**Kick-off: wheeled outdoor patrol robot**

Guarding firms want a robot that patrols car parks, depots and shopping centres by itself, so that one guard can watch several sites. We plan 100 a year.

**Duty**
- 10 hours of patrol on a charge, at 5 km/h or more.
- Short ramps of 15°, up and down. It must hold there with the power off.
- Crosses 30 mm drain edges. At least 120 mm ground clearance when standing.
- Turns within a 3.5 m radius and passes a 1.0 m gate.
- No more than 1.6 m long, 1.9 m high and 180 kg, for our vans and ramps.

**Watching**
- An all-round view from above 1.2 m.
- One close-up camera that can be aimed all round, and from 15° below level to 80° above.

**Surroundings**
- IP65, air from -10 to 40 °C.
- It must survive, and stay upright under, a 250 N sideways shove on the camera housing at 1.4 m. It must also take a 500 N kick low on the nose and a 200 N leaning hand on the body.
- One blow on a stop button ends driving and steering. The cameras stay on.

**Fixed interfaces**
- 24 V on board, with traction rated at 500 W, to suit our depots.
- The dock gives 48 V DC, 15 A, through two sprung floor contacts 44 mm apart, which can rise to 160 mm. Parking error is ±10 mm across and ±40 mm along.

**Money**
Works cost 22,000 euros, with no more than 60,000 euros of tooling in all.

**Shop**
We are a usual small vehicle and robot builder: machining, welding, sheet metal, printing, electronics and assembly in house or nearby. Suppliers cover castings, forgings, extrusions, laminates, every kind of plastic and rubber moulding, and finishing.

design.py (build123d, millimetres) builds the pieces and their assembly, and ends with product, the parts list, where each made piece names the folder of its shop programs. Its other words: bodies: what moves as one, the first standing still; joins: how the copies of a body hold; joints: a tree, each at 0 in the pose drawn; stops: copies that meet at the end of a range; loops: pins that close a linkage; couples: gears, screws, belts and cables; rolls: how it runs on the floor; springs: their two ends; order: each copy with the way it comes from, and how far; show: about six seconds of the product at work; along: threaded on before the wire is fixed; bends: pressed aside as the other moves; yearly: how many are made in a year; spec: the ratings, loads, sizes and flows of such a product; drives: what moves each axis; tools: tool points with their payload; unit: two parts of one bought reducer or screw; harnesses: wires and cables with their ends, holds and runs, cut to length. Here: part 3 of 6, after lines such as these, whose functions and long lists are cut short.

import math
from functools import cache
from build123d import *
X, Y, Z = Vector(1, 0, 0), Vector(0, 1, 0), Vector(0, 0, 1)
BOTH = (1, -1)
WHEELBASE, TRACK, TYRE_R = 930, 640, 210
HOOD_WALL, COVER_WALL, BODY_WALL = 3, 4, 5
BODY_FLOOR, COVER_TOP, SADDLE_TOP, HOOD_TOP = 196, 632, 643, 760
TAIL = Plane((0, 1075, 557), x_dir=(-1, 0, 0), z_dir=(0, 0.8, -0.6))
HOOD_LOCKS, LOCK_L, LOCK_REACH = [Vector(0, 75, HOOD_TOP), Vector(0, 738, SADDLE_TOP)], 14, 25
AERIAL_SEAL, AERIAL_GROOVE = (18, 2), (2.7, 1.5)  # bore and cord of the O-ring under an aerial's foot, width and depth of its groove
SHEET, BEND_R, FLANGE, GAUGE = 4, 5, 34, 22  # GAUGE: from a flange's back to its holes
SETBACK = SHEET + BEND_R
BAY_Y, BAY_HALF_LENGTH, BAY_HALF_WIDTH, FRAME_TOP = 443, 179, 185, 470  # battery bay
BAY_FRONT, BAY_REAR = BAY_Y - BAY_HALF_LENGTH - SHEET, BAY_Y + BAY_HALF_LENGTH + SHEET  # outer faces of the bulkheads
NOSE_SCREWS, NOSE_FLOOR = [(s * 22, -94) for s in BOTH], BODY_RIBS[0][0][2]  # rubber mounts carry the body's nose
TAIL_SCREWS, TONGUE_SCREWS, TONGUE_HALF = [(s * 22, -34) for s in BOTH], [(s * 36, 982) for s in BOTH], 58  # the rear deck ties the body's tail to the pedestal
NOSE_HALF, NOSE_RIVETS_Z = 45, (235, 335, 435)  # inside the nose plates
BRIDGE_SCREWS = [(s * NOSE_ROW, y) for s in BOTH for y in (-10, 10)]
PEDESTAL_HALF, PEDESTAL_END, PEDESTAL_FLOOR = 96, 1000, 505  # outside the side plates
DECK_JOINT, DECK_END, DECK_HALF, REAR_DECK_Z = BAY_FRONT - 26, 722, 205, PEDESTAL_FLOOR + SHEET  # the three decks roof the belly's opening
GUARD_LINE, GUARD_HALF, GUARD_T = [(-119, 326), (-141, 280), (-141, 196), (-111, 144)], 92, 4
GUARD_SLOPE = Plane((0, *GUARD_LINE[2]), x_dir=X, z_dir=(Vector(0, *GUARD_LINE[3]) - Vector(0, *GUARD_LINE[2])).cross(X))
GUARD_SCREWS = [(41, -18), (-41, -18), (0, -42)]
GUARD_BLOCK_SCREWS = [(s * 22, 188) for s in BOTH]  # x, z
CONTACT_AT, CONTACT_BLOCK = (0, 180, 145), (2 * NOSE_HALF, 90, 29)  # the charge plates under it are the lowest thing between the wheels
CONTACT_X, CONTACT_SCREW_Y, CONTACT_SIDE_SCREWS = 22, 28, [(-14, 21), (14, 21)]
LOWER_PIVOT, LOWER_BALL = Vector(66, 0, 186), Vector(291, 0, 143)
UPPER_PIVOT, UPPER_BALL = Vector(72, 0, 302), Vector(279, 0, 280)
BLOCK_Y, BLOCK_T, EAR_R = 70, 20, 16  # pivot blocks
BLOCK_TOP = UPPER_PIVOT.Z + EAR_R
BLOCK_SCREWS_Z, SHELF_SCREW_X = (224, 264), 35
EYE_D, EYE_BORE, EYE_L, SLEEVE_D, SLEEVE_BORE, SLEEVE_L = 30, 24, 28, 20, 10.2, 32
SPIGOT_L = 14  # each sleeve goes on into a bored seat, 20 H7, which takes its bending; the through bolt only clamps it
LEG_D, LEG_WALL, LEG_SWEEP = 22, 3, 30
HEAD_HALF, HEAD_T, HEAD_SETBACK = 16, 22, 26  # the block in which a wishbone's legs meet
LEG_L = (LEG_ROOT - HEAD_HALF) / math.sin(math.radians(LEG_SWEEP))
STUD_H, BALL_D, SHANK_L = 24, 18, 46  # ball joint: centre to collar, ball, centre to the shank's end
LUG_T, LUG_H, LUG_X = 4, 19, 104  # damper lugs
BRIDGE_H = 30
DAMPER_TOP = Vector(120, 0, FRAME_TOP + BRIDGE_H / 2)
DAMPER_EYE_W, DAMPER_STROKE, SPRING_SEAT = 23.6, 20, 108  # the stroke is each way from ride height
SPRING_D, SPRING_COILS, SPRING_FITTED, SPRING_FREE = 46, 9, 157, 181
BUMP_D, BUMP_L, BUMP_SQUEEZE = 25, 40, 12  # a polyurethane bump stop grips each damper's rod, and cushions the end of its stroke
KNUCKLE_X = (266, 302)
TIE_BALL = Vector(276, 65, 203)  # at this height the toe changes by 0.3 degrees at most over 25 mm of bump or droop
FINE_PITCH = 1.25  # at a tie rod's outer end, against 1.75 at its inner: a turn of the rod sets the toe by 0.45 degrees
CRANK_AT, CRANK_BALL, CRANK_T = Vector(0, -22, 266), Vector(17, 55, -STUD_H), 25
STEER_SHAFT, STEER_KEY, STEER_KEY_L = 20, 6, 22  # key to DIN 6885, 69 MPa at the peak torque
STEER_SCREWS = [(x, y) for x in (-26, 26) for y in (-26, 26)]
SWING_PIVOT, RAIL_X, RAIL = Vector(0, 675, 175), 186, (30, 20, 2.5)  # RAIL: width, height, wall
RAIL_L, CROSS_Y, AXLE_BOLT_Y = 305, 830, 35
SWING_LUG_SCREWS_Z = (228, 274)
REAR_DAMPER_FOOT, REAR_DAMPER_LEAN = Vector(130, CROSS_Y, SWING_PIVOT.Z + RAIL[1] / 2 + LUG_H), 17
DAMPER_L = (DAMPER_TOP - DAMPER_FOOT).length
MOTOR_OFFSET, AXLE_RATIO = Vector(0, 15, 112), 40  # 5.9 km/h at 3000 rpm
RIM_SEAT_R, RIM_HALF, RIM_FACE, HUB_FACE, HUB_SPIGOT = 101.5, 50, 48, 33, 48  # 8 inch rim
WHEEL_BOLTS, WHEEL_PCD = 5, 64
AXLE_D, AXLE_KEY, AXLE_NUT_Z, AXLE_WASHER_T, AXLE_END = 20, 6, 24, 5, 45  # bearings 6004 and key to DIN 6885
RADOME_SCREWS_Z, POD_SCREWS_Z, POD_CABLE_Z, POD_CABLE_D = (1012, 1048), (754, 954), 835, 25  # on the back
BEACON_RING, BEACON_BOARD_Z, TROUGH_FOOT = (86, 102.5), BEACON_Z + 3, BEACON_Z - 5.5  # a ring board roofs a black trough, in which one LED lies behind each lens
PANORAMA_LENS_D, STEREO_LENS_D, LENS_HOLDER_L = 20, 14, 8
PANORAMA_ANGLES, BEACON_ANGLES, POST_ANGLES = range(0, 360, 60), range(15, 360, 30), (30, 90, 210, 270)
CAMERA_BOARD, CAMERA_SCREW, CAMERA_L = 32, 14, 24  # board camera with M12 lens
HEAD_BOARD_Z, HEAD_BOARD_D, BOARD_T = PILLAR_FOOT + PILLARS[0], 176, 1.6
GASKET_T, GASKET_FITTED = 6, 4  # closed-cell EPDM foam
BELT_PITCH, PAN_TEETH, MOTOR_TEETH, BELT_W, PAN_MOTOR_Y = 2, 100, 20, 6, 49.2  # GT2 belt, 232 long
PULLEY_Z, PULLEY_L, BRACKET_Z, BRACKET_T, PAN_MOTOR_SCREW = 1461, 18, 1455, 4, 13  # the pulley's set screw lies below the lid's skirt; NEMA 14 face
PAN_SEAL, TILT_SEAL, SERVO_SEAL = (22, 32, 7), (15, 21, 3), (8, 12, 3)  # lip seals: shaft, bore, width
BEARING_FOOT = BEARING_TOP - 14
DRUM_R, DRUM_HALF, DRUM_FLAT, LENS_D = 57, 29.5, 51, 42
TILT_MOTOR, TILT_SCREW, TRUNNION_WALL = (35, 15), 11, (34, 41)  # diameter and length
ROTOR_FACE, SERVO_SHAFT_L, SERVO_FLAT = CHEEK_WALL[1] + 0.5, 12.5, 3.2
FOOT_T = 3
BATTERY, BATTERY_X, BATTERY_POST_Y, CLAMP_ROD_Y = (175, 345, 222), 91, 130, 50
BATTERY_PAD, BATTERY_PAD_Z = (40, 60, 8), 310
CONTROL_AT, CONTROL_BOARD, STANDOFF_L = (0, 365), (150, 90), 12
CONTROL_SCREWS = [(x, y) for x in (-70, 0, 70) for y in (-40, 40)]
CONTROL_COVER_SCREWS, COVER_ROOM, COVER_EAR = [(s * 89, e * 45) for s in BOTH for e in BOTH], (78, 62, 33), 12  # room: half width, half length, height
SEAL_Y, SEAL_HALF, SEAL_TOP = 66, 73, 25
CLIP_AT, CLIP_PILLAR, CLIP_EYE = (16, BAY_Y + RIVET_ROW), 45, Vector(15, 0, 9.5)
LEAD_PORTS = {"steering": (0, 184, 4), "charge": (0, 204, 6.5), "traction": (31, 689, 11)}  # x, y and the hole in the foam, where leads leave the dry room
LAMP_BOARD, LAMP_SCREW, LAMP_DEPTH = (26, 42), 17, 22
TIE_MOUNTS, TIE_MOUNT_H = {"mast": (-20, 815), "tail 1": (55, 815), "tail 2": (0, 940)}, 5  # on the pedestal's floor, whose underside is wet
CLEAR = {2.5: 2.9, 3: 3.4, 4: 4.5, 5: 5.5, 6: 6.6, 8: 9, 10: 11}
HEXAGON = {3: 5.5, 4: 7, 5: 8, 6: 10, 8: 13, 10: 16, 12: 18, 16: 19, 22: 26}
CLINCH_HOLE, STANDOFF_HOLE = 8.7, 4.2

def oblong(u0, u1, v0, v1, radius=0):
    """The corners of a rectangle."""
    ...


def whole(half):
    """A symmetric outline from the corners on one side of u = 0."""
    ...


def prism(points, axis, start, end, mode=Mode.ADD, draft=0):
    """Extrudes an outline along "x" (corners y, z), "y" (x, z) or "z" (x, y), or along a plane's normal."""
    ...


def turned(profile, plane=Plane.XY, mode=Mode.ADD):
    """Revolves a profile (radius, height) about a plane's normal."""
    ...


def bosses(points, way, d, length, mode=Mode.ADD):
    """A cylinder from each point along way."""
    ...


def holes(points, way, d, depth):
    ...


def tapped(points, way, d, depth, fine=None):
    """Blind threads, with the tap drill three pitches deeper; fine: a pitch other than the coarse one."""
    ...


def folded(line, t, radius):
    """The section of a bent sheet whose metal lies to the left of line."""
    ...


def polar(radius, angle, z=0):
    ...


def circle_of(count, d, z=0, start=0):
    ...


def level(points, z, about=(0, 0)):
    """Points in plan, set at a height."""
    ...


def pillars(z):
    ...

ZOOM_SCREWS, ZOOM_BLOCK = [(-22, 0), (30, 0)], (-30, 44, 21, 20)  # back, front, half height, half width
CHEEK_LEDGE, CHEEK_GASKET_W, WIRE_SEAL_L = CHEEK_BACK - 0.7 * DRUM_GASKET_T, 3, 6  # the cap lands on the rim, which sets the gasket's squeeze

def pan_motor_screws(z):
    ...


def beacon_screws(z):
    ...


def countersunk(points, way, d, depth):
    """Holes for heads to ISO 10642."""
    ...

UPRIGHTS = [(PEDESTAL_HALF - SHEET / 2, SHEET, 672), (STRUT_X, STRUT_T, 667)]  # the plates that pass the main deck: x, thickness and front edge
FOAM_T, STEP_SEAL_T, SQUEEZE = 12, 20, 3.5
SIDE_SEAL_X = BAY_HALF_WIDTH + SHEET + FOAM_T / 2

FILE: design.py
def make_side_seal():
    top, floor = FRAME_TOP + SQUEEZE, BODY_FLOOR + BODY_WALL - SQUEEZE
    with BuildPart() as seal:
        prism([(142, top), (193, 430, 30), (203.5, 384), (223, 262), (241, floor, 24), (620.5, floor, 24), (DECK_END + 6, 442), (DECK_END + 6, top)], "x", -FOAM_T / 2, FOAM_T / 2)
    return seal.part


def make_wing_seal():
    top = REAR_DECK_Z
    with BuildPart() as seal:
        prism([(DECK_END + 3, top), (DECK_END + 3, 435), (735, 457, 15), (930, 481.5), (988, 492, 8), (1006, top + SHEET + 2), (991, top + SHEET + 2), (991, top)], "x", -FOAM_T / 2, FOAM_T / 2)
    return seal.part


def make_tail_seal():
    side, end = PEDESTAL_HALF - SQUEEZE, PEDESTAL_END - SQUEEZE
    with BuildPart() as seal:
        prism([(side, DECK_END - SQUEEZE), (DECK_HALF, DECK_END - SQUEEZE), (DECK_HALF, 740), (120, 740, 10), (120, 1000, 10), (DECK_HALF, 965), (DECK_HALF, 1002), (125, 1039, 30), (41, 1039), (41, end), (side, end)], "z", -FOAM_T / 2, FOAM_T / 2)
    return seal.part


def make_step_seal():
    half, front, back = SIDE_SEAL_X + FOAM_T / 2, 660, DECK_END + 6
    with BuildPart() as seal:
        prism(whole([(80, 708, 5), (80, front, 5), (108, front, 5), (108, 708, 5), (130, 708, 5), (130, front, 5), (166, front, 5), (166, 708, 5), (half, 708), (half, back)]), "z", 0, STEP_SEAL_T)
        for x, t, edge in UPRIGHTS:
            for s in BOTH:
                prism(oblong(s * x - t / 2 + 1, s * x + t / 2 - 1, edge + 6, back + 1), "z", 0, STEP_SEAL_T, Mode.SUBTRACT)
    return seal.part


def lead_seal(corners, *leads):
    """A foam pad over an opening in a deck; each lead is laid through a slit into a hole smaller than itself."""
    with BuildPart() as seal:
        prism(corners, "z", 0, FOAM_T)
        for x, y, d in (LEAD_PORTS[name] for name in leads):
            holes([(x, y, 0)], Z, d, FOAM_T)
            prism(oblong(x, x + 40, y - 0.25, y + 0.25), "z", 0, FOAM_T, Mode.SUBTRACT)
    return seal.part


def make_front_lead_seal():
    return lead_seal(oblong(-18, 18, 166, 222, 5), "steering", "charge")


def make_rear_lead_seal():
    x, y, _ = LEAD_PORTS["traction"]
    return lead_seal(oblong(x - 22, x + 22, y - 18, y + 18, 5), "traction")


def make_end_seal():
    top = REAR_DECK_Z + 1.5
    with BuildPart() as seal:
        prism(whole([(PEDESTAL_HALF, PEDESTAL_FLOOR - 3), (PEDESTAL_HALF, top + SHEET), (TONGUE_HALF, top + SHEET), (TONGUE_HALF, top)]), "y", PEDESTAL_END, PEDESTAL_END + GASKET_T)
    return seal.part


def make_corner_plug():
    """Sealant fills the relief at a bulkhead's corner; the beads along its seams are left out"""
    half = SETBACK / 2 + 0.5
    with BuildPart() as plug:
        prism(oblong(-half, half, -half, half, 2), "y", -SETBACK / 2, SETBACK / 2)
    return plug.part


def make_board_cover():
    """Its ears land on the deck; its rim squeezes the gasket, and the grooves in its ends squeeze the cable seals."""
    half, reach, high = COVER_ROOM
    groove = GASKET_FITTED / 2
    with BuildPart() as cover:
        prism(oblong(-half - 3, half + 3, reach - 2 * SEAL_Y, 2 * SEAL_Y - reach, 5), "z", GASKET_FITTED, high + 2)
        for x, y in CONTROL_COVER_SCREWS:
            prism(oblong(math.copysign(half, x), x, y - 5.5, y + 5.5), "z", GASKET_T + 0.5, COVER_EAR)
        bosses(level(CONTROL_COVER_SCREWS, 0), Z, 11, COVER_EAR)
        holes(level(CONTROL_COVER_SCREWS, 0), Z, CLEAR[4], COVER_EAR)
        prism(oblong(-half, half, -reach, reach, 3), "z", 0, high, Mode.SUBTRACT)
        prism(oblong(4 - SEAL_HALF, SEAL_HALF - 4, 0, SEAL_TOP - 4, 3), "y", -80, 80, Mode.SUBTRACT)
        for e in BOTH:
            prism([(e * SEAL_Y + y, z) for y, z in whole([(groove + 1, GASKET_FITTED), (groove, GASKET_FITTED + 3), (groove, SEAL_TOP)])], "x", -SEAL_HALF, SEAL_HALF, Mode.SUBTRACT)
    return cover.part


def make_cover_gasket():
    half = COVER_ROOM[0]
    with BuildPart() as gasket:
        prism(oblong(-half - 5, half + 5, -SEAL_Y - 5, SEAL_Y + 5, 6), "z", 0, GASKET_T)
        prism(oblong(2 - half, half - 2, 5 - SEAL_Y, SEAL_Y - 5, 2), "z", 0, GASKET_T, Mode.SUBTRACT)
    return gasket.part


def seal_hole(ref):
    """Where the lead of a header passes its seal."""
    series, x, edge, _ = CONTROL_HEADERS[ref]
    return Vector(x, edge * SEAL_Y, LEAD_HEIGHT[series])


def cable_seal(edge):
    """A foam wall; each lead is laid through a slit, which the groove's squeeze closes, into a hole smaller than itself."""
    with BuildPart() as seal:
        prism(oblong(-SEAL_HALF, SEAL_HALF, GASKET_T, SEAL_TOP + 2, 1), "y", edge * SEAL_Y - GASKET_T / 2, edge * SEAL_Y + GASKET_T / 2)
        for ref in (ref for ref, header in CONTROL_HEADERS.items() if header[2] == edge):
            x, y, z = seal_hole(ref)
            holes([(x, y - GASKET_T, z)], Y, SEAL_HOLES[ref], 2 * GASKET_T)
            prism(oblong(x - 0.25, x + 0.25, z, SEAL_TOP + 3), "y", y - GASKET_T, y + GASKET_T, Mode.SUBTRACT)
    return seal.part


def make_front_cable_seal():
    return cable_seal(-1)


def make_rear_cable_seal():
    return cable_seal(1)


def make_battery_clamp():
    with BuildPart() as clamp:
        prism(oblong(-60, 60, -75, 75, 10), "z", 0, SHEET)
        holes([(0, e * CLAMP_ROD_Y, 0) for e in BOTH], Z, CLEAR[6], SHEET)
    return clamp.part


def make_battery_pad():
    with BuildPart() as pad:
        Box(*BATTERY_PAD, align=(Align.CENTER, Align.CENTER, Align.MIN))
    return pad.part


SHELF_SCREWS = [(s * SHELF_SCREW_X, e * BLOCK_Y) for s in BOTH for e in BOTH]


def make_steering_shelf():
    with BuildPart() as shelf:
        prism(oblong(1 - NOSE_HALF, NOSE_HALF - 1, -106, 80, 5), "z", 0, SHEET)
        holes(level(NOSE_SCREWS, 0), Z, CLINCH_HOLE, SHEET)
        holes(level(SHELF_SCREWS, 0) + level(STEER_SCREWS, 0, (0, CRANK_AT.Y)), Z, CLEAR[6], SHEET)
        holes([(0, CRANK_AT.Y, 0)], Z, 32.4, SHEET)
    return shelf.part


def make_skid_plate():
    with BuildPart() as plate:
        prism(oblong(1 - NOSE_HALF, NOSE_HALF - 1, -79, CONTACT_AT[1] + CHARGE_SKI[0][0] - 3, 5), "z", -SHEET, 0)
        holes(level(SHELF_SCREWS, 0), -Z, CLEAR[6], SHEET)
    return plate.part


BLOCK_FOOT = LOWER_PIVOT.Z - EAR_R
PIVOT_BLOCK = whole([(LOWER_PIVOT.X + EAR_R, BLOCK_FOOT, 15), (LOWER_PIVOT.X + EAR_R, LOWER_PIVOT.Z + EAR_R, 15), (NOSE_HALF, LOWER_PIVOT.Z + EAR_R, 6.5),
                     (NOSE_HALF, UPPER_PIVOT.Z - EAR_R, 6.5), (UPPER_PIVOT.X + EAR_R, UPPER_PIVOT.Z - EAR_R, 15), (UPPER_PIVOT.X + EAR_R, BLOCK_TOP, 15)])
PIVOT_WINDOW = oblong(-17, 17, 210, 290, 12)
PIVOT_HOLES = [(s * p.X, p.Z) for p in (LOWER_PIVOT, UPPER_PIVOT) for s in BOTH]
PIVOT_BLOCK_THREADS = [*(([(s * NOSE_HALF, 0, z) for z in BLOCK_SCREWS_Z], X * -s, 8, 18) for s in BOTH),
                       *(([(s * SHELF_SCREW_X, 0, z) for s in BOTH], way, 6, 14) for z, way in ((BLOCK_TOP, -Z), (BLOCK_FOOT, Z)))]


def sleeve_seats(points, way):
    """The seat of a pivot sleeve, with its lead-in, and the bolt's hole through the rest of the block."""
    seat, hole = SLEEVE_D / 2, CLEAR[10] / 2
    for p in points:
        turned([(0, 0), (seat + 0.5, 0), (seat, 0.5), (seat, SPIGOT_L), (hole, SPIGOT_L), (hole, BLOCK_T), (0, BLOCK_T)], Plane(p, z_dir=way), Mode.SUBTRACT)


def make_pivot_block():
    with BuildPart() as block:
        prism(PIVOT_BLOCK, "y", -BLOCK_T / 2, BLOCK_T / 2)
        prism(PIVOT_WINDOW, "y", -BLOCK_T, BLOCK_T, Mode.SUBTRACT)
        sleeve_seats([(x, BLOCK_T / 2, z) for x, z in PIVOT_HOLES], -Y)
        holes([(x, -BLOCK_T / 2, z) for x, z in GUARD_BLOCK_SCREWS], Y, CLEAR[6], BLOCK_T)
        for threads in PIVOT_BLOCK_THREADS:
            tapped(*threads)
    return block.part


GUARD_BLOCK_BACK, GUARD_BLOCK_HALF = -BLOCK_Y - BLOCK_T / 2, 49
GUARD_BLOCK_TOP, GUARD_BLOCK_TOE = (GUARD_SLOPE.from_local_coords((0, v, -GUARD_T)) for v in (-6, -54))
GUARD_BLOCK = [(GUARD_BLOCK_BACK, 200), (-122, 200), (GUARD_BLOCK_TOP.Y, GUARD_BLOCK_TOP.Z), (GUARD_BLOCK_TOE.Y, GUARD_BLOCK_TOE.Z), (GUARD_BLOCK_BACK, 170)]
GUARD_BLOCK_THREADS = [([GUARD_SLOPE.from_local_coords((*p, -GUARD_T)) for p in GUARD_SCREWS], -GUARD_SLOPE.z_dir, 6, 15), ([(x, GUARD_BLOCK_BACK, z) for x, z in GUARD_BLOCK_SCREWS], -Y, 6, 22)]


def make_guard_block():
    with BuildPart() as block:
        prism(GUARD_BLOCK, "x", -GUARD_BLOCK_HALF, GUARD_BLOCK_HALF)
        for threads in GUARD_BLOCK_THREADS:
            tapped(*threads)
    return block.part


BRIDGE = whole([(134, -20, 2), (134, -12), (100, -12, 6.5), (100, 12, 6.5), (134, 12), (134, 20, 2)])
BRIDGE_HOLES = ([(s * DAMPER_TOP.X, -20, BRIDGE_H / 2) for s in BOTH], Y, 8.2, 44)

def make_damper_bridge():
    with BuildPart() as bridge:
        prism(BRIDGE, "z", 0, BRIDGE_H)
        holes(level(BRIDGE_SCREWS, 0), Z, CLEAR[6], BRIDGE_H)
        holes(*BRIDGE_HOLES)
    return bridge.part


SWING_LUG = [(BAY_REAR, 212), (BAY_REAR, 290), (650, 290, 8), (692, 200, 20), (692, 158, 16), (658, 158, 16), (658, 212, 6.5)]
SWING_LUG_THREADS = ([(0, BAY_REAR, z) for z in SWING_LUG_SCREWS_Z], Y, 8, 18)


def make_left_swing_lug():
    with BuildPart() as lug:
        prism(SWING_LUG, "x", -BLOCK_T / 2, BLOCK_T / 2)
        sleeve_seats([SWING_PIVOT + X * BLOCK_T / 2], -X)
        tapped(*SWING_LUG_THREADS)
    return lug.part


def make_right_swing_lug():
    return mirror(make_left_swing_lug(), Plane.YZ)


CONTACT_HOLES = [(s * CONTACT_X, e * CONTACT_SCREW_Y) for s in BOTH for e in BOTH]
CONTACT_THREADS = [([(s * NOSE_HALF, y, z) for y, z in CONTACT_SIDE_SCREWS], X * -s, 6, 14) for s in BOTH]
POST_D, POST_L = 10, CONTACT_BLOCK[2] + 3  # the screws clamp the plates to brass posts, so neither preload nor current passes the acetal
CHARGE_POST = [(3, 0), (4.7, 0), (4.95, 0.25), (4.95, CONTACT_BLOCK[2]), (7.5, CONTACT_BLOCK[2]), (7.5, POST_L), (3, POST_L), (CLEAR[5] / 2, POST_L - 0.25), (CLEAR[5] / 2, 0.25)]


def make_contact_block():
    with BuildPart() as block:
        Box(*CONTACT_BLOCK, align=(Align.CENTER, Align.CENTER, Align.MIN))
        holes(level(CONTACT_HOLES, 0), Z, POST_D, CONTACT_BLOCK[2])
        for threads in CONTACT_THREADS:
            tapped(*threads)
    return block.part


def make_charge_post():
    with BuildPart() as post:
        turned(CHARGE_POST)
    return post.part


CHARGE_PLATE_T, CHARGE_PLATE_HALF = 5, 16
CHARGE_SKI = [(-72, 11), (-48, 0), (48, 0), (72, 11)]  # the underside: a ramp at each end leads the dock's sprung contacts on
CHARGE_PLATE_HOLES = [(0, e * CONTACT_SCREW_Y, -CHARGE_PLATE_T) for e in BOTH]


def make_charge_plate():
    with BuildPart() as plate:
        prism(folded([(y, z - CHARGE_PLATE_T) for y, z in CHARGE_SKI], CHARGE_PLATE_T, BEND_R), "x", -CHARGE_PLATE_HALF, CHARGE_PLATE_HALF)
        countersunk(CHARGE_PLATE_HOLES, Z, 5, CHARGE_PLATE_T)
    return plate.part


# ================================================================ Suspension, steering and hubs
def ring(bore, d, length, edge=0.5):
    """The profile of a bush with broken edges."""
    a, b = bore / 2, d / 2
    return [(a + edge, 0), (b - edge, 0), (b, edge), (b, length - edge), (b - edge, length), (a + edge, length), (a, length - edge), (a, edge)]


PIVOT_EYE, PIVOT_SLEEVE = ring(EYE_BORE, EYE_D, EYE_L), ring(SLEEVE_BORE, SLEEVE_D - 0.03, SLEEVE_L + SPIGOT_L)
BUSH_IN, BUSH_OUT = SLEEVE_D / 2 + 0.1, EYE_BORE / 2 + 0.045  # radii; pressed in, the bore closes by 0.1
PIVOT_BUSH = [(BUSH_IN + 0.5, -12), (EYE_BORE / 2 - 0.5, -12), (BUSH_OUT, -11), (BUSH_OUT, 0), (14.5, 0), (14.5, 1.8), (BUSH_IN + 0.5, 1.8), (BUSH_IN, 1.3), (BUSH_IN, -11.5)]
PLAIN_BUSH = [*PIVOT_BUSH[:4], (BUSH_IN + 0.5, 0), (BUSH_IN, -0.5), PIVOT_BUSH[-1]]
INNER_SPACER, OUTER_SPACER = ring(20.2, 26, 12), ring(36, 41.8, 12)
AXLE_WASHER = ring(12.5, 26, AXLE_WASHER_T)
PAN_SPACER = ring(20.2, 23.6, BEARING_FOOT - PULLEY_Z - PULLEY_L, 0.3)


def make_axle_washer():
    with BuildPart() as washer:
        turned(AXLE_WASHER)
    return washer.part


def make_pivot_eye():
    with BuildPart() as eye:
        turned(PIVOT_EYE)
    return eye.part


def make_pivot_sleeve():
    with BuildPart() as sleeve:
        turned(PIVOT_SLEEVE)
    return sleeve.part


def make_pivot_bush():
    with BuildPart() as bush:
        turned(PIVOT_BUSH)
    return bush.part


def make_plain_bush():
    with BuildPart() as bush:
        turned(PLAIN_BUSH)
    return bush.part


def make_inner_spacer():
    with BuildPart() as spacer:
        turned(INNER_SPACER)
    return spacer.part


def make_pan_spacer():
    with BuildPart() as spacer:
        turned(PAN_SPACER)
    return spacer.part


def make_outer_spacer():
    with BuildPart() as spacer:
        turned(OUTER_SPACER)
    return spacer.part


NOTCH_START, LEG_ACROSS, VENT_D, VENT_AT = 9, polar(1, 90 + LEG_SWEEP), 3, 60  # vents for welding and plating


def make_wishbone_leg():
    with BuildPart() as leg:
        bosses([X * NOTCH_START], X, LEG_D, LEG_L + LEG_D)
        holes([(0, 0, 0)], X, LEG_D - 2 * LEG_WALL, 2 * LEG_L)
        split(bisect_by=Plane(X * LEG_L, z_dir=LEG_ACROSS), keep=Keep.TOP)
        holes([LEG_ACROSS * -40], LEG_ACROSS, EYE_D, 80)
        holes([X * VENT_AT], -Y, VENT_D, LEG_D)
    return leg.part


LOWER_END, UPPER_END = (round((ball - pivot).length - HEAD_SETBACK) for ball, pivot in ((LOWER_BALL, LOWER_PIVOT), (UPPER_BALL, UPPER_PIVOT)))
LOWER_HEAD = [(84, -HEAD_HALF, 3), (180, -HEAD_HALF), (LOWER_END, -11), (LOWER_END, 11), (180, HEAD_HALF), (84, HEAD_HALF, 3)]
UPPER_HEAD = [(125, -HEAD_HALF, 3), (178, -HEAD_HALF), (UPPER_END, -12), (UPPER_END, 12), (178, HEAD_HALF), (125, HEAD_HALF, 3)]
SHANK_THREAD = 26


def make_lower_arm_head():
    with BuildPart() as head:
        prism(LOWER_HEAD, "z", -HEAD_T / 2, HEAD_T / 2)
        tapped([X * LOWER_END], -X, 12, SHANK_THREAD)
    return head.part


def make_upper_arm_head():
    with BuildPart() as head:
        prism(UPPER_HEAD, "z", -HEAD_T / 2, HEAD_T / 2)
        tapped([X * UPPER_END], -X, 12, SHANK_THREAD)
    return head.part


def make_damper_lug():
    with BuildPart() as lug:
        prism(whole([(16, 0), (12, LUG_H + 12, 11)]), "y", -LUG_T / 2, LUG_T / 2)
        holes([(0, -LUG_T / 2, LUG_H)], Y, 8.3, LUG_T)
    return lug.part


def box_tube(wide, high, wall, axis, start, end):
    prism(oblong(-wide / 2, wide / 2, -high / 2, high / 2, wall + 0.5), axis, start, end)
    prism(oblong(wall - wide / 2, wide / 2 - wall, wall - high / 2, high / 2 - wall, 0.5), axis, start, end, Mode.SUBTRACT)


RAIL_HOLES = [(0, WHEELBASE - SWING_PIVOT.Y + e * AXLE_BOLT_Y, RAIL[1] / 2) for e in BOTH]
CROSS_TUBE, CROSS_HALF = (40, *RAIL[1:]), RAIL_X - RAIL[0] / 2
CRUSH_D, CRUSH_L, AXLE_FOOT = 16, RAIL[1] + 2, 18  # the sleeves take the axle screws' preload off the rail's walls
CRUSH_SLEEVE = ring(CLEAR[8], CRUSH_D - 0.2, CRUSH_L)


def make_swing_rail():
    with BuildPart() as rail:
        box_tube(*RAIL, "y", NOTCH_START, RAIL_L)
        holes([X * -20], X, EYE_D, 40)
        holes(RAIL_HOLES, -Z, CRUSH_D, RAIL[1])
    return rail.part


def make_crush_sleeve():
    with BuildPart() as sleeve:
        turned(CRUSH_SLEEVE)
    return sleeve.part


def make_cross_tube():
    with BuildPart() as tube:
        box_tube(*CROSS_TUBE, "x", -CROSS_HALF, CROSS_HALF)
        holes([X * s * VENT_AT for s in BOTH], -Z, 2 * VENT_D, RAIL[1])
    return tube.part


BAR_SHOULDER, BAR_END = PEDESTAL_HALF - SHEET, REAR_DAMPER_FOOT.X - 12
DAMPER_BAR = [(0, -BAR_END), (11, -BAR_END), (12, 1 - BAR_END), (12, -BAR_SHOULDER), (15, -BAR_SHOULDER), (15, BAR_SHOULDER), (12, BAR_SHOULDER), (12, BAR_END - 1), (11, BAR_END), (0, BAR_END)]
BAR_THREAD = 24


def make_damper_bar():
    with BuildPart() as bar:
        turned(DAMPER_BAR)
        for s in BOTH:
            tapped([Z * s * BAR_END], Z * -s, 8, BAR_THREAD)
    return bar.part


# The knuckle's origin lies on the wheel's axis, at the middle of the robot.
KNUCKLE_LOW, KNUCKLE_TOP, STEER_ARM_LOW = LOWER_BALL.Z + STUD_H - TYRE_R, UPPER_BALL.Z - STUD_H - TYRE_R, TIE_BALL.Z + STUD_H - TYRE_R
KNUCKLE = [(-13, KNUCKLE_LOW, 3), (13, KNUCKLE_LOW, 3), (22, -8, 20), (22, STEER_ARM_LOW, 12), (TIE_BALL.Y + 11, STEER_ARM_LOW, 2), (TIE_BALL.Y + 11, KNUCKLE_TOP, 4), (-13, KNUCKLE_TOP, 3), (-23, 0, 30)]
STUD_THREAD = 18
KNUCKLE_THREADS = [([at], way, 10, STUD_THREAD) for at, way in (((LOWER_BALL.X, 0, KNUCKLE_LOW), Z), ((UPPER_BALL.X, 0, KNUCKLE_TOP), -Z), ((TIE_BALL.X, TIE_BALL.Y, STEER_ARM_LOW), Z))]


def make_left_knuckle():
    with BuildPart() as knuckle:
        prism(KNUCKLE, "x", *KNUCKLE_X)
        turned([(0, 0), (10.5, 0), (10, 0.5), (10, 40), (0, 40)], Plane(X * KNUCKLE_X[1], z_dir=-X), Mode.SUBTRACT)
        for threads in KNUCKLE_THREADS:
            tapped(*threads)
    return knuckle.part


def make_right_knuckle():
    return mirror(make_left_knuckle(), Plane.YZ)


STUB_IN, STUB_OUT = (x - TRACK / 2 for x in KNUCKLE_X)
STUB_END = STUB_IN - 21
STUB_AXLE = [(0, STUB_END), (5, STUB_END), (6, STUB_END + 1), (6, STUB_IN + 2), (9.5, STUB_IN + 2), (9.985, STUB_IN + 2.5), (9.985, STUB_OUT), (13, STUB_OUT), (13, -12), (9.995, -12),
             (9.995, AXLE_NUT_Z - 2), (9.5, AXLE_NUT_Z - 1.5), (6, AXLE_NUT_Z - 1.5), (6, AXLE_END - 1), (5, AXLE_END), (0, AXLE_END)]  # 20 h6 for the standing rings
HUB_FLANGE = [(26, 20), (42, 20), (42, HUB_FACE), (23.95, HUB_FACE), (23.95, 37), (23, 38)]
FRONT_HUB = [(18, -15), (25, -15), (26, -14), *HUB_FLANGE, (21.5, 38), (20.99, 37.5), (20.99, -12), (18, -12)]  # 42 N7 for the turning rings
CIRCLIP_GROOVE = (22.25, AXLE_NUT_Z, AXLE_NUT_Z + 1.85)  # DIN 472, 42 bore
REAR_HUB = [(10.5, -14), (19, -14), (20, -13), (20, 14), *HUB_FLANGE, (19, 38), (19, AXLE_NUT_Z), (AXLE_D / 2, AXLE_NUT_Z), (AXLE_D / 2, -13.5)]
HUB_KEYWAY, KEY_SEAT = 12.8, 6.5  # DIN 6885 on a 20 shaft


def make_stub_axle():
    with BuildPart() as axle:
        turned(STUB_AXLE)
    return axle.part


def make_front_hub():
    with BuildPart() as hub:
        turned(FRONT_HUB)
        turned(oblong(0, *CIRCLIP_GROOVE), mode=Mode.SUBTRACT)
        holes(circle_of(WHEEL_BOLTS, WHEEL_PCD, HUB_FACE), -Z, 8, 14)
    return hub.part


def make_rear_hub():
    with BuildPart() as hub:
        turned(REAR_HUB)
        prism(oblong(0, HUB_KEYWAY, -AXLE_KEY / 2, AXLE_KEY / 2), "z", -20, 30, Mode.SUBTRACT)
        holes(circle_of(WHEEL_BOLTS, WHEEL_PCD, HUB_FACE), -Z, 8, 14)
    return hub.part


CRANK = whole([(19, -21, 17), (30, CRANK_BALL.Y + 11, 11)])


def make_steering_crank():
    with BuildPart() as crank:
        prism(CRANK, "z", 0, CRANK_T)
        turned([(0, 0), (STEER_SHAFT / 2 + 0.5, 0), (STEER_SHAFT / 2, 0.5), (STEER_SHAFT / 2, CRANK_T), (0, CRANK_T)], Plane(Z * CRANK_T, z_dir=-Z), Mode.SUBTRACT)
        prism(oblong(0, HUB_KEYWAY, -STEER_KEY / 2, STEER_KEY / 2), "z", 0, CRANK_T, Mode.SUBTRACT)
        holes([(s * CRANK_BALL.X, CRANK_BALL.Y, 0) for s in BOTH], Z, 10, CRANK_T)
    return crank.part


TIE_SPAN = (TIE_BALL - CRANK_AT - CRANK_BALL).length
TIE_HALF = round(TIE_SPAN / 2 - HEAD_SETBACK)
TIE_ROD = [(0, -TIE_HALF), (8.5, -TIE_HALF), (9, 0.5 - TIE_HALF), (9, TIE_HALF - 0.5), (8.5, TIE_HALF), (0, TIE_HALF)]
TIE_ENDS, TOMMY_HOLE = ((1, FINE_PITCH), (-1, None)), ([(9, 0, 50)], -X, 5, 21)  # a bar in the hole turns the rod


def make_tie_rod():
    with BuildPart() as rod:
        turned(TIE_ROD)
        for s, fine in TIE_ENDS:
            tapped([Z * s * TIE_HALF], Z * -s, 12, SHANK_THREAD, fine)
        holes(*TOMMY_HOLE)
    return rod.part


# ================================================================ Circuit boards, bare
BOARD_HOLE = 3.2
CONTROL_HEADERS = {  # series, x, rear or front edge, nets
    "J1": ("VH", -58, 1, "+24V GND"), "J2": ("XH", 40.5, 1, "LOOP HOLD AUX_5V GND ECHO_L AUX_5V GND ECHO_R STOP GND"), "J3": ("XH", -36, 1, "+12V GND BUS_A BUS_B"),
    "J4": ("XH", -14, 1, "BUS_A BUS_B GND"), "J5": ("XH", 17, 1, "HOLD BRAKE AUX_5V GND ENC_A ENC_B"), "J6": ("XH", 59, 1, "HOLD COIL"),
    "J7": ("VH", -51.4, -1, "STEER_A STEER_B"), "J8": ("XH", -34, -1, "AUX_5V GND ANGLE"), "J9": ("XH", 16, -1, "AUX_24V LAMPS AUX_24V LAMPS -"), "J10": ("XH", 42, -1, "BUS_A BUS_B GND")}
LEAD_HEIGHT = {"XH": 13, "VH": 15}  # above the deck
SEAL_HOLES = {"J1": 4, "J2": 4.5, "J3": 4.5, "J4": 2.5, "J5": 5, "J6": 2.5, "J7": 4, "J8": 2.5, "J9": 3, "J10": 3}
BEACON_NETS, BEACON_HEADER_ANGLE = "CAM_12V GND DATA CLOCK LATCH", 210
HEAD_HEADERS = {  # series, radius, angle, top or underside, nets
    **{f"J{k}": ("PH", 46, angle, 1, f"CAM_12V GND VIDEO_{k}") for k, angle in enumerate(PANORAMA_ANGLES, 1)}, "J7": ("PH", 34, 270, -1, "CAM_12V GND VIDEO_7"),
    "J8": ("XH", 40, 330, -1, "+12V GND BUS_A BUS_B"), "J9": ("PHD", 40, 90, -1, " ".join(f"VIDEO_{k} GND" for k in range(1, 8))), "J10": ("PH", 40, 210, -1, "ZOOM GND"),
    "J11": ("PHD", 38, 150, 1, "PAN_A1 PAN_A2 PAN_B1 PAN_B2 - +5V GND HOME PTZ_12V GND BUS_A BUS_B ZOOM GND"), "J12": ("PH", 66, BEACON_HEADER_ANGLE, 1, BEACON_NETS)}


def make_control_board():
    with BuildPart() as board:
        Box(*CONTROL_BOARD, BOARD_T, align=(Align.CENTER, Align.CENTER, Align.MIN))
        holes(level(CONTROL_SCREWS, 0), Z, BOARD_HOLE, BOARD_T)
    return board.part


HEAD_BOARD_SCREWS, HEAD_BOARD_BORE = pillars(0), 50


def make_head_board():
    with BuildPart() as board:
        turned(oblong(HEAD_BOARD_BORE / 2, HEAD_BOARD_D / 2, 0, BOARD_T))
        holes(HEAD_BOARD_SCREWS, Z, BOARD_HOLE, BOARD_T)
    return board.part


def make_beacon_board():
    with BuildPart() as board:
        turned(oblong(*BEACON_RING, 0, BOARD_T))
        holes(beacon_screws(0), Z, BOARD_HOLE, BOARD_T)
    return board.part


def make_lamp_board():
    with BuildPart() as board:
        Box(*LAMP_BOARD, BOARD_T, align=(Align.CENTER, Align.CENTER, Align.MIN))
        holes([Y * s * LAMP_SCREW for s in BOTH], Z, BOARD_HOLE, BOARD_T)
    return board.part


# ================================================================ Bought units, to catalogue sizes
def make_ball_socket():
    with BuildPart() as socket:
        turned([(0, -12), (11, -12), (14, -9), (14, 3), (12, 5), (0, 5)])
        bosses([X * 8], X, 9, 10)
        bosses([X * 16], X, 12, SHANK_L - 16)
        Sphere(BALL_D / 2 + 0.05, mode=Mode.SUBTRACT)
    return socket.part


def hexagon(across, z0, z1, at=(0, 0), mode=Mode.ADD):
    prism([(at[0] + p.X, at[1] + p.Y) for p in circle_of(6, across / math.cos(math.pi / 6))], "z", z0, z1, mode)


def make_ball_stud():
    with BuildPart() as stud:
        Sphere(BALL_D / 2)
        turned([(0, 0), (4, 0), (4, 12), (6.5, 18), (0, 18)])
        hexagon(14, 18, STUD_H)
        bosses([Z * STUD_H], Z, 10, 16)
    return stud.part


PISTON_Z, DAMPER_ROD_D, BUMP_SEAT = 170, 10, SPRING_SEAT + SPRING_FITTED - 4
DAMPER_BODY_L = BUMP_SEAT - BUMP_L + BUMP_SQUEEZE - DAMPER_STROKE


def damper_eye(z):
    bosses([(0, -DAMPER_EYE_W / 2, z)], Y, 24, DAMPER_EYE_W)
    holes([(0, -DAMPER_EYE_W / 2, z)], Y, 8.1, DAMPER_EYE_W)


def make_damper_body():
    with BuildPart() as body:
        turned([(0, 8), (8, 8), (8, 22), (14, 30), (14, SPRING_SEAT - 22), (18, SPRING_SEAT - 22), (18, SPRING_SEAT - 8), (24, SPRING_SEAT - 5), (24, SPRING_SEAT), (16.5, SPRING_SEAT), (16.5, SPRING_SEAT + 5), (14, SPRING_SEAT + 5), (14, DAMPER_BODY_L), (0, DAMPER_BODY_L)])
        holes([Z * (PISTON_Z - DAMPER_STROKE)], Z, 22, 2 * DAMPER_STROKE + 10)
        holes([Z * PISTON_Z], Z, DAMPER_ROD_D + 0.1, 60)
        damper_eye(0)
    return body.part


def make_damper_rod():
    seat, r = SPRING_SEAT + SPRING_FITTED, DAMPER_ROD_D / 2
    with BuildPart() as rod:
        turned([(0, PISTON_Z), (10.95, PISTON_Z), (10.95, PISTON_Z + 10), (r, PISTON_Z + 10), (r, BUMP_SEAT), (16.5, BUMP_SEAT), (16.5, seat), (24, seat), (24, seat + 3), (8, seat + 8), (8, DAMPER_L - 8), (0, DAMPER_L - 8)])
        damper_eye(DAMPER_L)
    return rod.part


def make_spring(wire):
    with BuildPart() as spring:
        with BuildLine():
            coil = Helix(SPRING_FITTED / (SPRING_COILS + 1), SPRING_FITTED, (SPRING_D - wire) / 2)
        with BuildSketch(Plane(coil @ 0, z_dir=coil % 0)):
            Circle(wire / 2)
        sweep(is_frenet=True)
        bosses([(0, 0, 0)], Z, 2 * SPRING_D, SPRING_FITTED, Mode.INTERSECT)
    return spring.part


# The transaxle's gears are drawn as their pitch circles
CROWN_R, LAY_PINION_R, LAY_WHEEL_R, MOTOR_SPAN = 60, 9.6, 37.5, (42, 195)
LAY_OFFSET = MOTOR_OFFSET.normalized() * (CROWN_R + LAY_PINION_R)
AXLE_SEAT = SWING_PIVOT.Z + RAIL[1] / 2 - TYRE_R
AXLE_THREADS = ([(s * RAIL_X, e * AXLE_BOLT_Y, AXLE_SEAT) for s in BOTH for e in BOTH], Z, 8, AXLE_FOOT)


def make_axle_case():
    with BuildPart() as case:
        prism([(-77, -67, 60), (66, -67, 62), (MOTOR_OFFSET.Y + 57, MOTOR_OFFSET.Z + 57, 52), (MOTOR_OFFSET.Y - 54, MOTOR_OFFSET.Z + 57, 52)], "x", -MOTOR_SPAN[0], MOTOR_SPAN[0])
        for s in BOTH:
            turned([(0, 40), (44, 40), (40, 60), (22, 90), (22, 280), (26, 282), (26, 300), (0, 300)], Plane(Vector(), z_dir=X * s))
            prism(oblong(s * RAIL_X - 15, s * RAIL_X + 15, -46, 46, 4), "z", AXLE_SEAT, AXLE_SEAT + AXLE_FOOT)
        holes(*AXLE_THREADS)
        for centre, d, half in ((Vector(), 25.1, 301), (Vector(), 60.1, 36.1), (Vector(), 2 * CROWN_R + 3, 24), (LAY_OFFSET, 2 * LAY_WHEEL_R + 3, 24), (LAY_OFFSET, 15.1, 36.1), (MOTOR_OFFSET, 16, 24)):
            holes([centre - X * half], X, d, 2 * half)
        holes([MOTOR_OFFSET], X, 11.9, 50)
    return case.part


def make_differential():
    with BuildPart() as cage:
        turned([(12.55, -36), (30, -36), (30, -23), (CROWN_R - 0.1, -23), (CROWN_R - 0.1, -3), (30, -3), (30, 36), (12.55, 36), (12.55, 22.1), (24, 22.1), (24, -22.1), (12.55, -22.1)], Plane.YZ)
    return cage.part


def make_layshaft():
    with BuildPart() as shaft:
        turned([(0, -36), (7.5, -36), (7.5, -23), (LAY_PINION_R - 0.1, -23), (LAY_PINION_R - 0.1, 3), (LAY_WHEEL_R - 0.1, 3), (LAY_WHEEL_R - 0.1, 21), (7.5, 21), (7.5, 36), (0, 36)], Plane.YZ)
    return shaft.part


def make_half_shaft():
    start = 10 - TRACK / 2
    with BuildPart() as shaft:
        turned([(0, start), (14, start), (22, start + 8), (22, start + 12), (12.5, start + 12), (12.5, -14), (9.985, -14), (9.985, AXLE_NUT_Z - 2), (9.5, AXLE_NUT_Z - 1.5), (6, AXLE_NUT_Z - 1.5), (6, AXLE_END), (0, AXLE_END)])
        prism(oblong(KEY_SEAT, 12, -AXLE_KEY / 2, AXLE_KEY / 2), "z", -10, 18, Mode.SUBTRACT)
    return shaft.part


def make_traction_stator():
    a, b = MOTOR_SPAN
    with BuildPart() as stator:
        turned([(5.95, a), (54, a), (54, a + 14), (52, a + 14), (52, b - 24), (54, b - 24), (54, b, 4), (5.95, b), (5.95, b - 12), (36, b - 12), (36, a + 12), (5.95, a + 12)], Plane.YZ)
        prism(oblong(a + 4, a + 44, -12, 12, 4), "y", -64, -45)  # terminal box
    return stator.part


def make_traction_rotor():
    a, b = MOTOR_SPAN
    with BuildPart() as rotor:
        turned([(0, 2), (5.9, 2), (5.9, a + 12.1), (24, a + 12.1), (35, a + 24), (35, b - 42), (16, b - 32), (16, b - 12.1), (5.9, b - 12.1), (5.9, b + 38), (0, b + 38)], Plane.YZ)
    return rotor.part


def make_traction_brake():
    with BuildPart() as brake:
        turned([(6, 0), (42, 0), (42, 28, 4), (6, 28)], Plane.YZ)
        prism(oblong(10, 14, -6, 6), "z", 40, 62)  # hand release
    return brake.part


def make_traction_encoder():
    with BuildPart() as encoder:
        turned([(6, 0), (20, 0), (20, 14, 2), (0, 14), (0, 11), (6, 11)], Plane.YZ)
    return encoder.part


def make_steering_gearmotor():
    with BuildPart() as case:
        prism(oblong(-35, 35, -35, 45, 8), "z", 0, 62)
        bosses([(0, 0, 0)], -Z, 32, 12)
        bosses([(0, 0, 62)], Z, 38, 16)  # angle sensor
        turned([(0, 45), (27, 45), (27, 150, 5), (0, 150)], Plane((0, 0, 34), z_dir=Y))
        holes([(0, 0, -12)], Z, 25.1, 70)
        holes([(0, 0, 15)], Z, 56, 16.2)
        holes(level(STEER_SCREWS, 0), Z, 6, 14)
    return case.part


def make_steering_shaft():  # from the crank's underside
    wheel = BLOCK_TOP + SHEET + 15.1 - CRANK_AT.Z
    with BuildPart() as shaft:
        turned([(4, 0.5), (9.5, 0.5), (9.99, 1), (9.99, CRANK_T), (12.5, CRANK_T), (12.5, wheel), (27, wheel), (27, wheel + 16), (12.5, wheel + 16), (12.5, wheel + 40), (0, wheel + 40), (0, 21), (4, 21)])
        prism(oblong(KEY_SEAT, 12, -STEER_KEY / 2, STEER_KEY / 2), "z", 2, 2 + STEER_KEY_L, Mode.SUBTRACT)
    return shaft.part


def make_key(size, length):
    with BuildPart() as key:
        Box(size, size, length, align=(Align.MIN, Align.CENTER, Align.MIN))
    return key.part


def make_hub_cap():
    r = HUB_SPIGOT / 2
    with BuildPart() as cap:
        turned([(0, AXLE_END + 0.5), (11.5, AXLE_END + 0.5), (11.5, 38.5), (r - 2, 38.5), (r - 2, RIM_FACE - 1.2), (r - 1, RIM_FACE - 1.2), (r - 1, 38.1), (r - 0.3, 38.1), (r + 0.4, 40.5), (r + 0.4, 41.1), (r, 41.5),
                (r, RIM_FACE, 0.8), (r - 3.2, RIM_FACE, 0.8), (r - 3.2, 39.7), (12.7, 39.7), (12.7, AXLE_END + 1.7, 1.5), (0, AXLE_END + 1.7)])
        with Locations(Z * 42), PolarLocations(r, 8):
            Box(3, 2, 9, mode=Mode.SUBTRACT)
    return cap.part


def make_pan_motor():  # NEMA 14
    with BuildPart() as motor:
        prism(oblong(-17.5, 17.5, PAN_MOTOR_Y - 17.5, PAN_MOTOR_Y + 17.5, 4), "z", -28, 0)
        bosses([Y * PAN_MOTOR_Y], Z, 22, 2)
        holes([(0, PAN_MOTOR_Y, 2)], -Z, 5.1, 29.2)
        holes([(0, PAN_MOTOR_Y, -5.9)], -Z, 16.4, 18.2)
        holes(pan_motor_screws(0), -Z, 3, 4.5)
    return motor.part


def make_pan_rotor():
    with BuildPart() as rotor:
        turned([(0, -27), (2.5, -27), (2.5, -24), (8, -24), (8, -6), (2.5, -6), (2.5, 24), (0, 24)])
        prism(oblong(2, 3, -3, 3), "z", 6, 24, Mode.SUBTRACT)
    return rotor.part


# Pulleys and belt are drawn without their teeth
BELT_T, BELT_Z = 0.8, 10
PULLEY_R = {teeth: teeth * BELT_PITCH / (2 * math.pi) - BELT_T / 2 for teeth in (PAN_TEETH, MOTOR_TEETH)}


def make_pulley(teeth, bore, foot, screw, d):
    r, low, high = PULLEY_R[teeth], BELT_Z - 0.5, BELT_Z + BELT_W + 0.5
    with BuildPart() as pulley:
        turned([(bore / 2, foot), (screw.X, foot), (screw.X, low - 1), (r + 2.5, low - 1), (r + 2.5, low), (r, low), (r, high), (r + 2.5, high), (r + 2.5, PULLEY_L), (bore / 2, PULLEY_L)])
        holes([screw], -X, d, screw.X)
    return pulley.part


def make_pan_belt():
    large, small = PULLEY_R.values()
    lean = math.degrees(math.asin((large - small) / PAN_MOTOR_Y))
    with BuildPart() as belt:
        for out, mode in ((BELT_T, Mode.ADD), (0, Mode.SUBTRACT)):
            with BuildSketch():
                with BuildLine():
                    arcs = [ThreePointArc([centre + polar(r + out, angle) for angle in (lean, middle, 180 - lean)]) for centre, r, middle in ((Vector(), large, -90), (Y * PAN_MOTOR_Y, small, 90))]
                    for end in (0, 1):
                        Line(arcs[0] @ end, arcs[1] @ end)
                make_face()
            extrude(amount=BELT_W, dir=Z, mode=mode)
    return belt.part


def make_lip_seal(shaft, bore, wide):  # DIN 3760
    r, lip = bore / 2, shaft / 2
    t = min(1, (r - lip) / 3)
    with BuildPart() as seal:
        turned([(r - t, 0), (r, 0), (r, wide), (lip + 0.4, wide), (lip - 0.15, 0.4 * wide), (lip + 0.3, 0.25 * wide), (lip + t, 0.25 * wide), (lip + 1.2 * t, wide - t), (r - t, wide - t)])
    return seal.part


def make_tilt_stator():  # z = 0 is the rotor's face
    d, length = TILT_MOTOR
    with BuildPart() as stator:
        turned([(0, 4.1), (14, 4.1), (14, 8.5), (d / 2, 8.5), (d / 2, length), (0, length)])
        holes(circle_of(2, 2 * TILT_SCREW, length), -Z, 3, 4)
    return stator.part


def make_tilt_rotor():
    with BuildPart() as rotor:
        turned([(0, 0), (TILT_MOTOR[0] / 2, 0), (TILT_MOTOR[0] / 2, 8), (14.1, 8), (14.1, 4), (0, 4)])
        turned([*shank(SERVO_SEAL[0], SERVO_SHAFT_L), (SERVO_SEAL[0] / 2, 0), (0, 0)])
        prism(oblong(SERVO_FLAT, 5, -4, 4), "z", -SERVO_SHAFT_L, DRUM_HALF - ROTOR_FACE, Mode.SUBTRACT)
    return rotor.part


def make_slip_ring():
    with BuildPart() as case:
        turned([(0, -18), (6.25, -18), (6.25, 0), (12, 0), (12, 2), (4, 2), (4, -14), (0, -14)])
        holes(circle_of(2, 18), Z, 2.5, 2)
    return case.part


def make_zoom_camera():
    back, front, high, wide = ZOOM_BLOCK
    with BuildPart() as block:
        prism(oblong(back, front - 6, -high, high, 2), "z", -wide, wide)
        turned([(0, front - 6), (17, front - 6), (17, front), (14, front), (12, front - 2), (0, front - 1)], Plane.YZ)
        holes(level(ZOOM_SCREWS, wide), -Z, 3, 5)
    return block.part


def make_infrared_lamp():
    with BuildPart() as lamp:
        prism(oblong(-6.6, 6.6, -25.6, 25.6, 2), "z", 0, 1.2)
        for k in range(4):
            prism(oblong(-5, 5, 12.5 * k - 24, 12.5 * k - 13.5, 1.5), "z", 1.2, 3)
    return lamp.part


def make_board_camera(lens_d):
    r = lens_d / 2
    with BuildPart() as camera:
        Box(CAMERA_BOARD, CAMERA_BOARD, BOARD_T, align=(Align.CENTER, Align.CENTER, Align.MIN))
        prism(oblong(-r, r, -r, r, 1), "z", BOARD_T, LENS_HOLDER_L)
        turned([(0, LENS_HOLDER_L), (6, LENS_HOLDER_L), (6, 18), (r, 18), (r, CAMERA_L), (r - 2, CAMERA_L), (0, CAMERA_L - 1)])
        prism(oblong(-4, 4, -2.5, 2.5), "z", -4, 0)
        holes(level(oblong(-CAMERA_SCREW, CAMERA_SCREW, -CAMERA_SCREW, CAMERA_SCREW), 0), Z, 2.4, BOARD_T)
    return camera.part


def make_barrel_camera():
    with BuildPart() as camera:
        turned([(0, -28), (11, -28), (11, 0), (14.5, 0), (14, 2.5), (9, 3), (8, 2), (0, 3.5)])
    return camera.part


def make_ranger():  # its wedge bezel sets the beam level
    with BuildPart() as ranger:
        turned([(0, -22), (11, -22), (11, 0), (13, 0), (13, 24), (0, 24)])
        split(bisect_by=Plane((0, 0, 12), z_dir=TAIL.to_local_coords(TAIL.origin + Y)), keep=Keep.BOTTOM)
    return ranger.part


def make_key_switch():
    with BuildPart() as switch:
        turned([(0, -34), (10, -34), (10, -16), (11, -16), (11, 0), (14.5, 0), (13.5, 6), (0, 6)])
        prism(oblong(-1, 1, -5, 5), "z", 1, 6, Mode.SUBTRACT)
    return switch.part


def make_stop_button():
    with BuildPart() as button:
        turned([(0, -34), (10, -34), (10, -16), (11, -16), (11, 0), (14.5, 0), (14.5, 5), (9, 5), (9, 14), (20, 14), (20, 25, 6), (0, 27)])
    return button.part


def make_call_button():
    with BuildPart() as button:
        turned([(0, -12), (8, -12), (8, 0), (10, 0), (9, 2), (6.5, 2), (6.5, 4), (0, 4)])
    return button.part


def make_microphone():
    with BuildPart() as capsule:
        turned([(0, -6), (5, -6), (5, 0), (6.5, 0), (6, 1), (0, 1)])
    return capsule.part


def make_loudspeaker():
    with BuildPart() as speaker:
        turned([(0, -3), (19, 0), (22.5, 0), (22.5, -3), (12, -8), (12, -14), (0, -14)])
    return speaker.part


def make_aerial():
    r, (wide, deep) = sum(AERIAL_SEAL) / 2, AERIAL_GROOVE
    with BuildPart() as aerial:
        turned([(0, -14), (6, -14), (6, 0), (13, 0), (12, 14), (6.5, 24), (6, 72, 3), (0, 72)])
        turned(oblong(r - wide / 2, r + wide / 2, 0, deep), mode=Mode.SUBTRACT)
    return aerial.part


MOUNT_H = NOSE_FLOOR - BLOCK_TOP - SHEET


def make_body_mount():
    with BuildPart() as mount:
        turned([(0, -10), (3, -10), (3, 0), (10, 0), (10, MOUNT_H), (3, MOUNT_H), (3, 3), (0, 3)])
    return mount.part


def make_hood_lock():
    """Only its key turns the spindle, which draws the hood down on its seal."""
    with BuildPart() as lock:
        turned([(0, -LOCK_REACH), (3, -LOCK_REACH), (3, -LOCK_L), (11, -LOCK_L), (11, 0), (17, 0), (16, 2.5), (11, 3), (10.5, 1.5), (9.5, 1.5), (9.5, 2.5), (0, 2.5)])
        prism(oblong(-1, 1, -5, 5), "z", -2, 3, Mode.SUBTRACT)
    return lock.part


def make_mast_grommet():  # larger than its hole, and tight on the wires
    r = POD_CABLE_D / 2 + 0.7
    with BuildPart() as grommet:
        turned([(r - 2, -9, 1), (r + 0.7, -9), (r + 0.7, -7), (r, -7), (r, 0), (r + 1.2, 0), (r + 1.2, 1.5), (r - 2, 1.5, 1), (r - 2, 0), (1.3, 0), (1.3, -WIRE_SEAL_L), (r - 2, -WIRE_SEAL_L)])
    return grommet.part

def make_tie_mount():
    with BuildPart() as mount:
        prism(oblong(-12.5, 12.5, -12.5, 12.5, 2), "z", 0, 1.5)
        prism(oblong(-3, 3, -7, 7), "z", 0, TIE_MOUNT_H)
        prism(oblong(-4, 4, 1.5, 3.7), "x", -3, 3, Mode.SUBTRACT)
    return mount.part


def make_cable_clip():
    with BuildPart() as clip:
        prism(oblong(-6, CLIP_EYE.X, -6, 6), "z", 0, 2)
        bosses([CLIP_EYE - Y * 6], Y, 2 * CLIP_EYE.Z - 0.4, 12)
        holes([CLIP_EYE - Y * 6], Y, 13.3, 12)
        holes([(0, 0, 0)], Z, CLEAR[4], 2)
    return clip.part


def footed_case(wide, long, high, screws):
    """A box on a foot that reaches out to its screws."""
    prism(oblong(-wide / 2, wide / 2, -long / 2, long / 2, 3), "z", 0, high)
    xs, ys = zip(*screws)
    prism(oblong(min(xs) - 8, max(xs) + 8, min(ys) - 6, max(ys) + 6, 3), "z", 0, FOOT_T)
    holes(level(screws, 0), Z, CLEAR[4], FOOT_T)


def studs(points, d):
    """Terminal studs, each with its nut drawn down on the room for two ring terminals."""
    bosses(points, Z, d, 4 + 1.2 * d)
    for x, y, z in points:
        hexagon(HEXAGON[d], z + 3, z + 3 + 0.8 * d, (x, y))


# Terminals and sockets in each unit's own frame
BATTERY_POSTS = {"plus": (0, BATTERY_POST_Y, BATTERY[2] + 5), "minus": (0, -BATTERY_POST_Y, BATTERY[2] + 5)}
CONTROLLER_STUDS = {"B+": (24, -34, 44), "B-": (-24, -34, 44), "M+": (14, 34, 44), "M-": (-14, 34, 44)}
CONTACTOR_STUDS = {"in": (13, 0, 56), "out": (-13, 0, 56)}
BREAKER_STUDS = {"in": (-22, 0, 26), "out": (22, 0, 26)}
FUSE_BLOCK_STUDS = {"plus": (0, 44, 30), "minus": (0, -44, 30)}
FUSE_BLOCK_SIDE, CONVERTER_SOCKETS = 38, {"in": ((22, -55, 15), -Y), "out": ((-39, 35, 15), -X)}
BATTERY_SOCKETS = [(0, e * 25, BATTERY[2] + 4) for e in BOTH]  # the bus runs in and out of each battery's gauge
COMPUTER_SOCKETS = {  # plug, mouth, way out, and the socket's width, height and corner radius; the three computers are alike
    "power": ("pluggable 5.08 2", (0, 74, 24), Y, (16, 16, 1)), "serial": ("M8 3", (0, 74, 50), Y, (12, 12, 5.5)), "audio": ("M8 6", (0, 74, 70), Y, (12, 12, 5.5)),
    "video": ("Micro-Fit 2x10", (0, 74, 92), Y, (33, 9, 1)),  # pins 1 to 6: two inputs with 12 V; pins 7 to 20: seven without
    "network": ("RJ45", (0, 20, 114), Z, (16, 14, 1)), "cameras": ("Micro-Fit 2x8", (0, -45, 114), Z, (27, 9, 1))}  # four inputs with 12 V and one frame sync
ROUTER_SOCKETS = {"power": ((0, 64, 24), Y), "left aerial": ((0, 64, 56), Y), "right aerial": ((0, 64, 80), Y), **{name: ((0, y, 104), Z) for name, y in (("navigation", -40), ("panorama", -14), ("zoom", 12), ("satellites", 38))}}
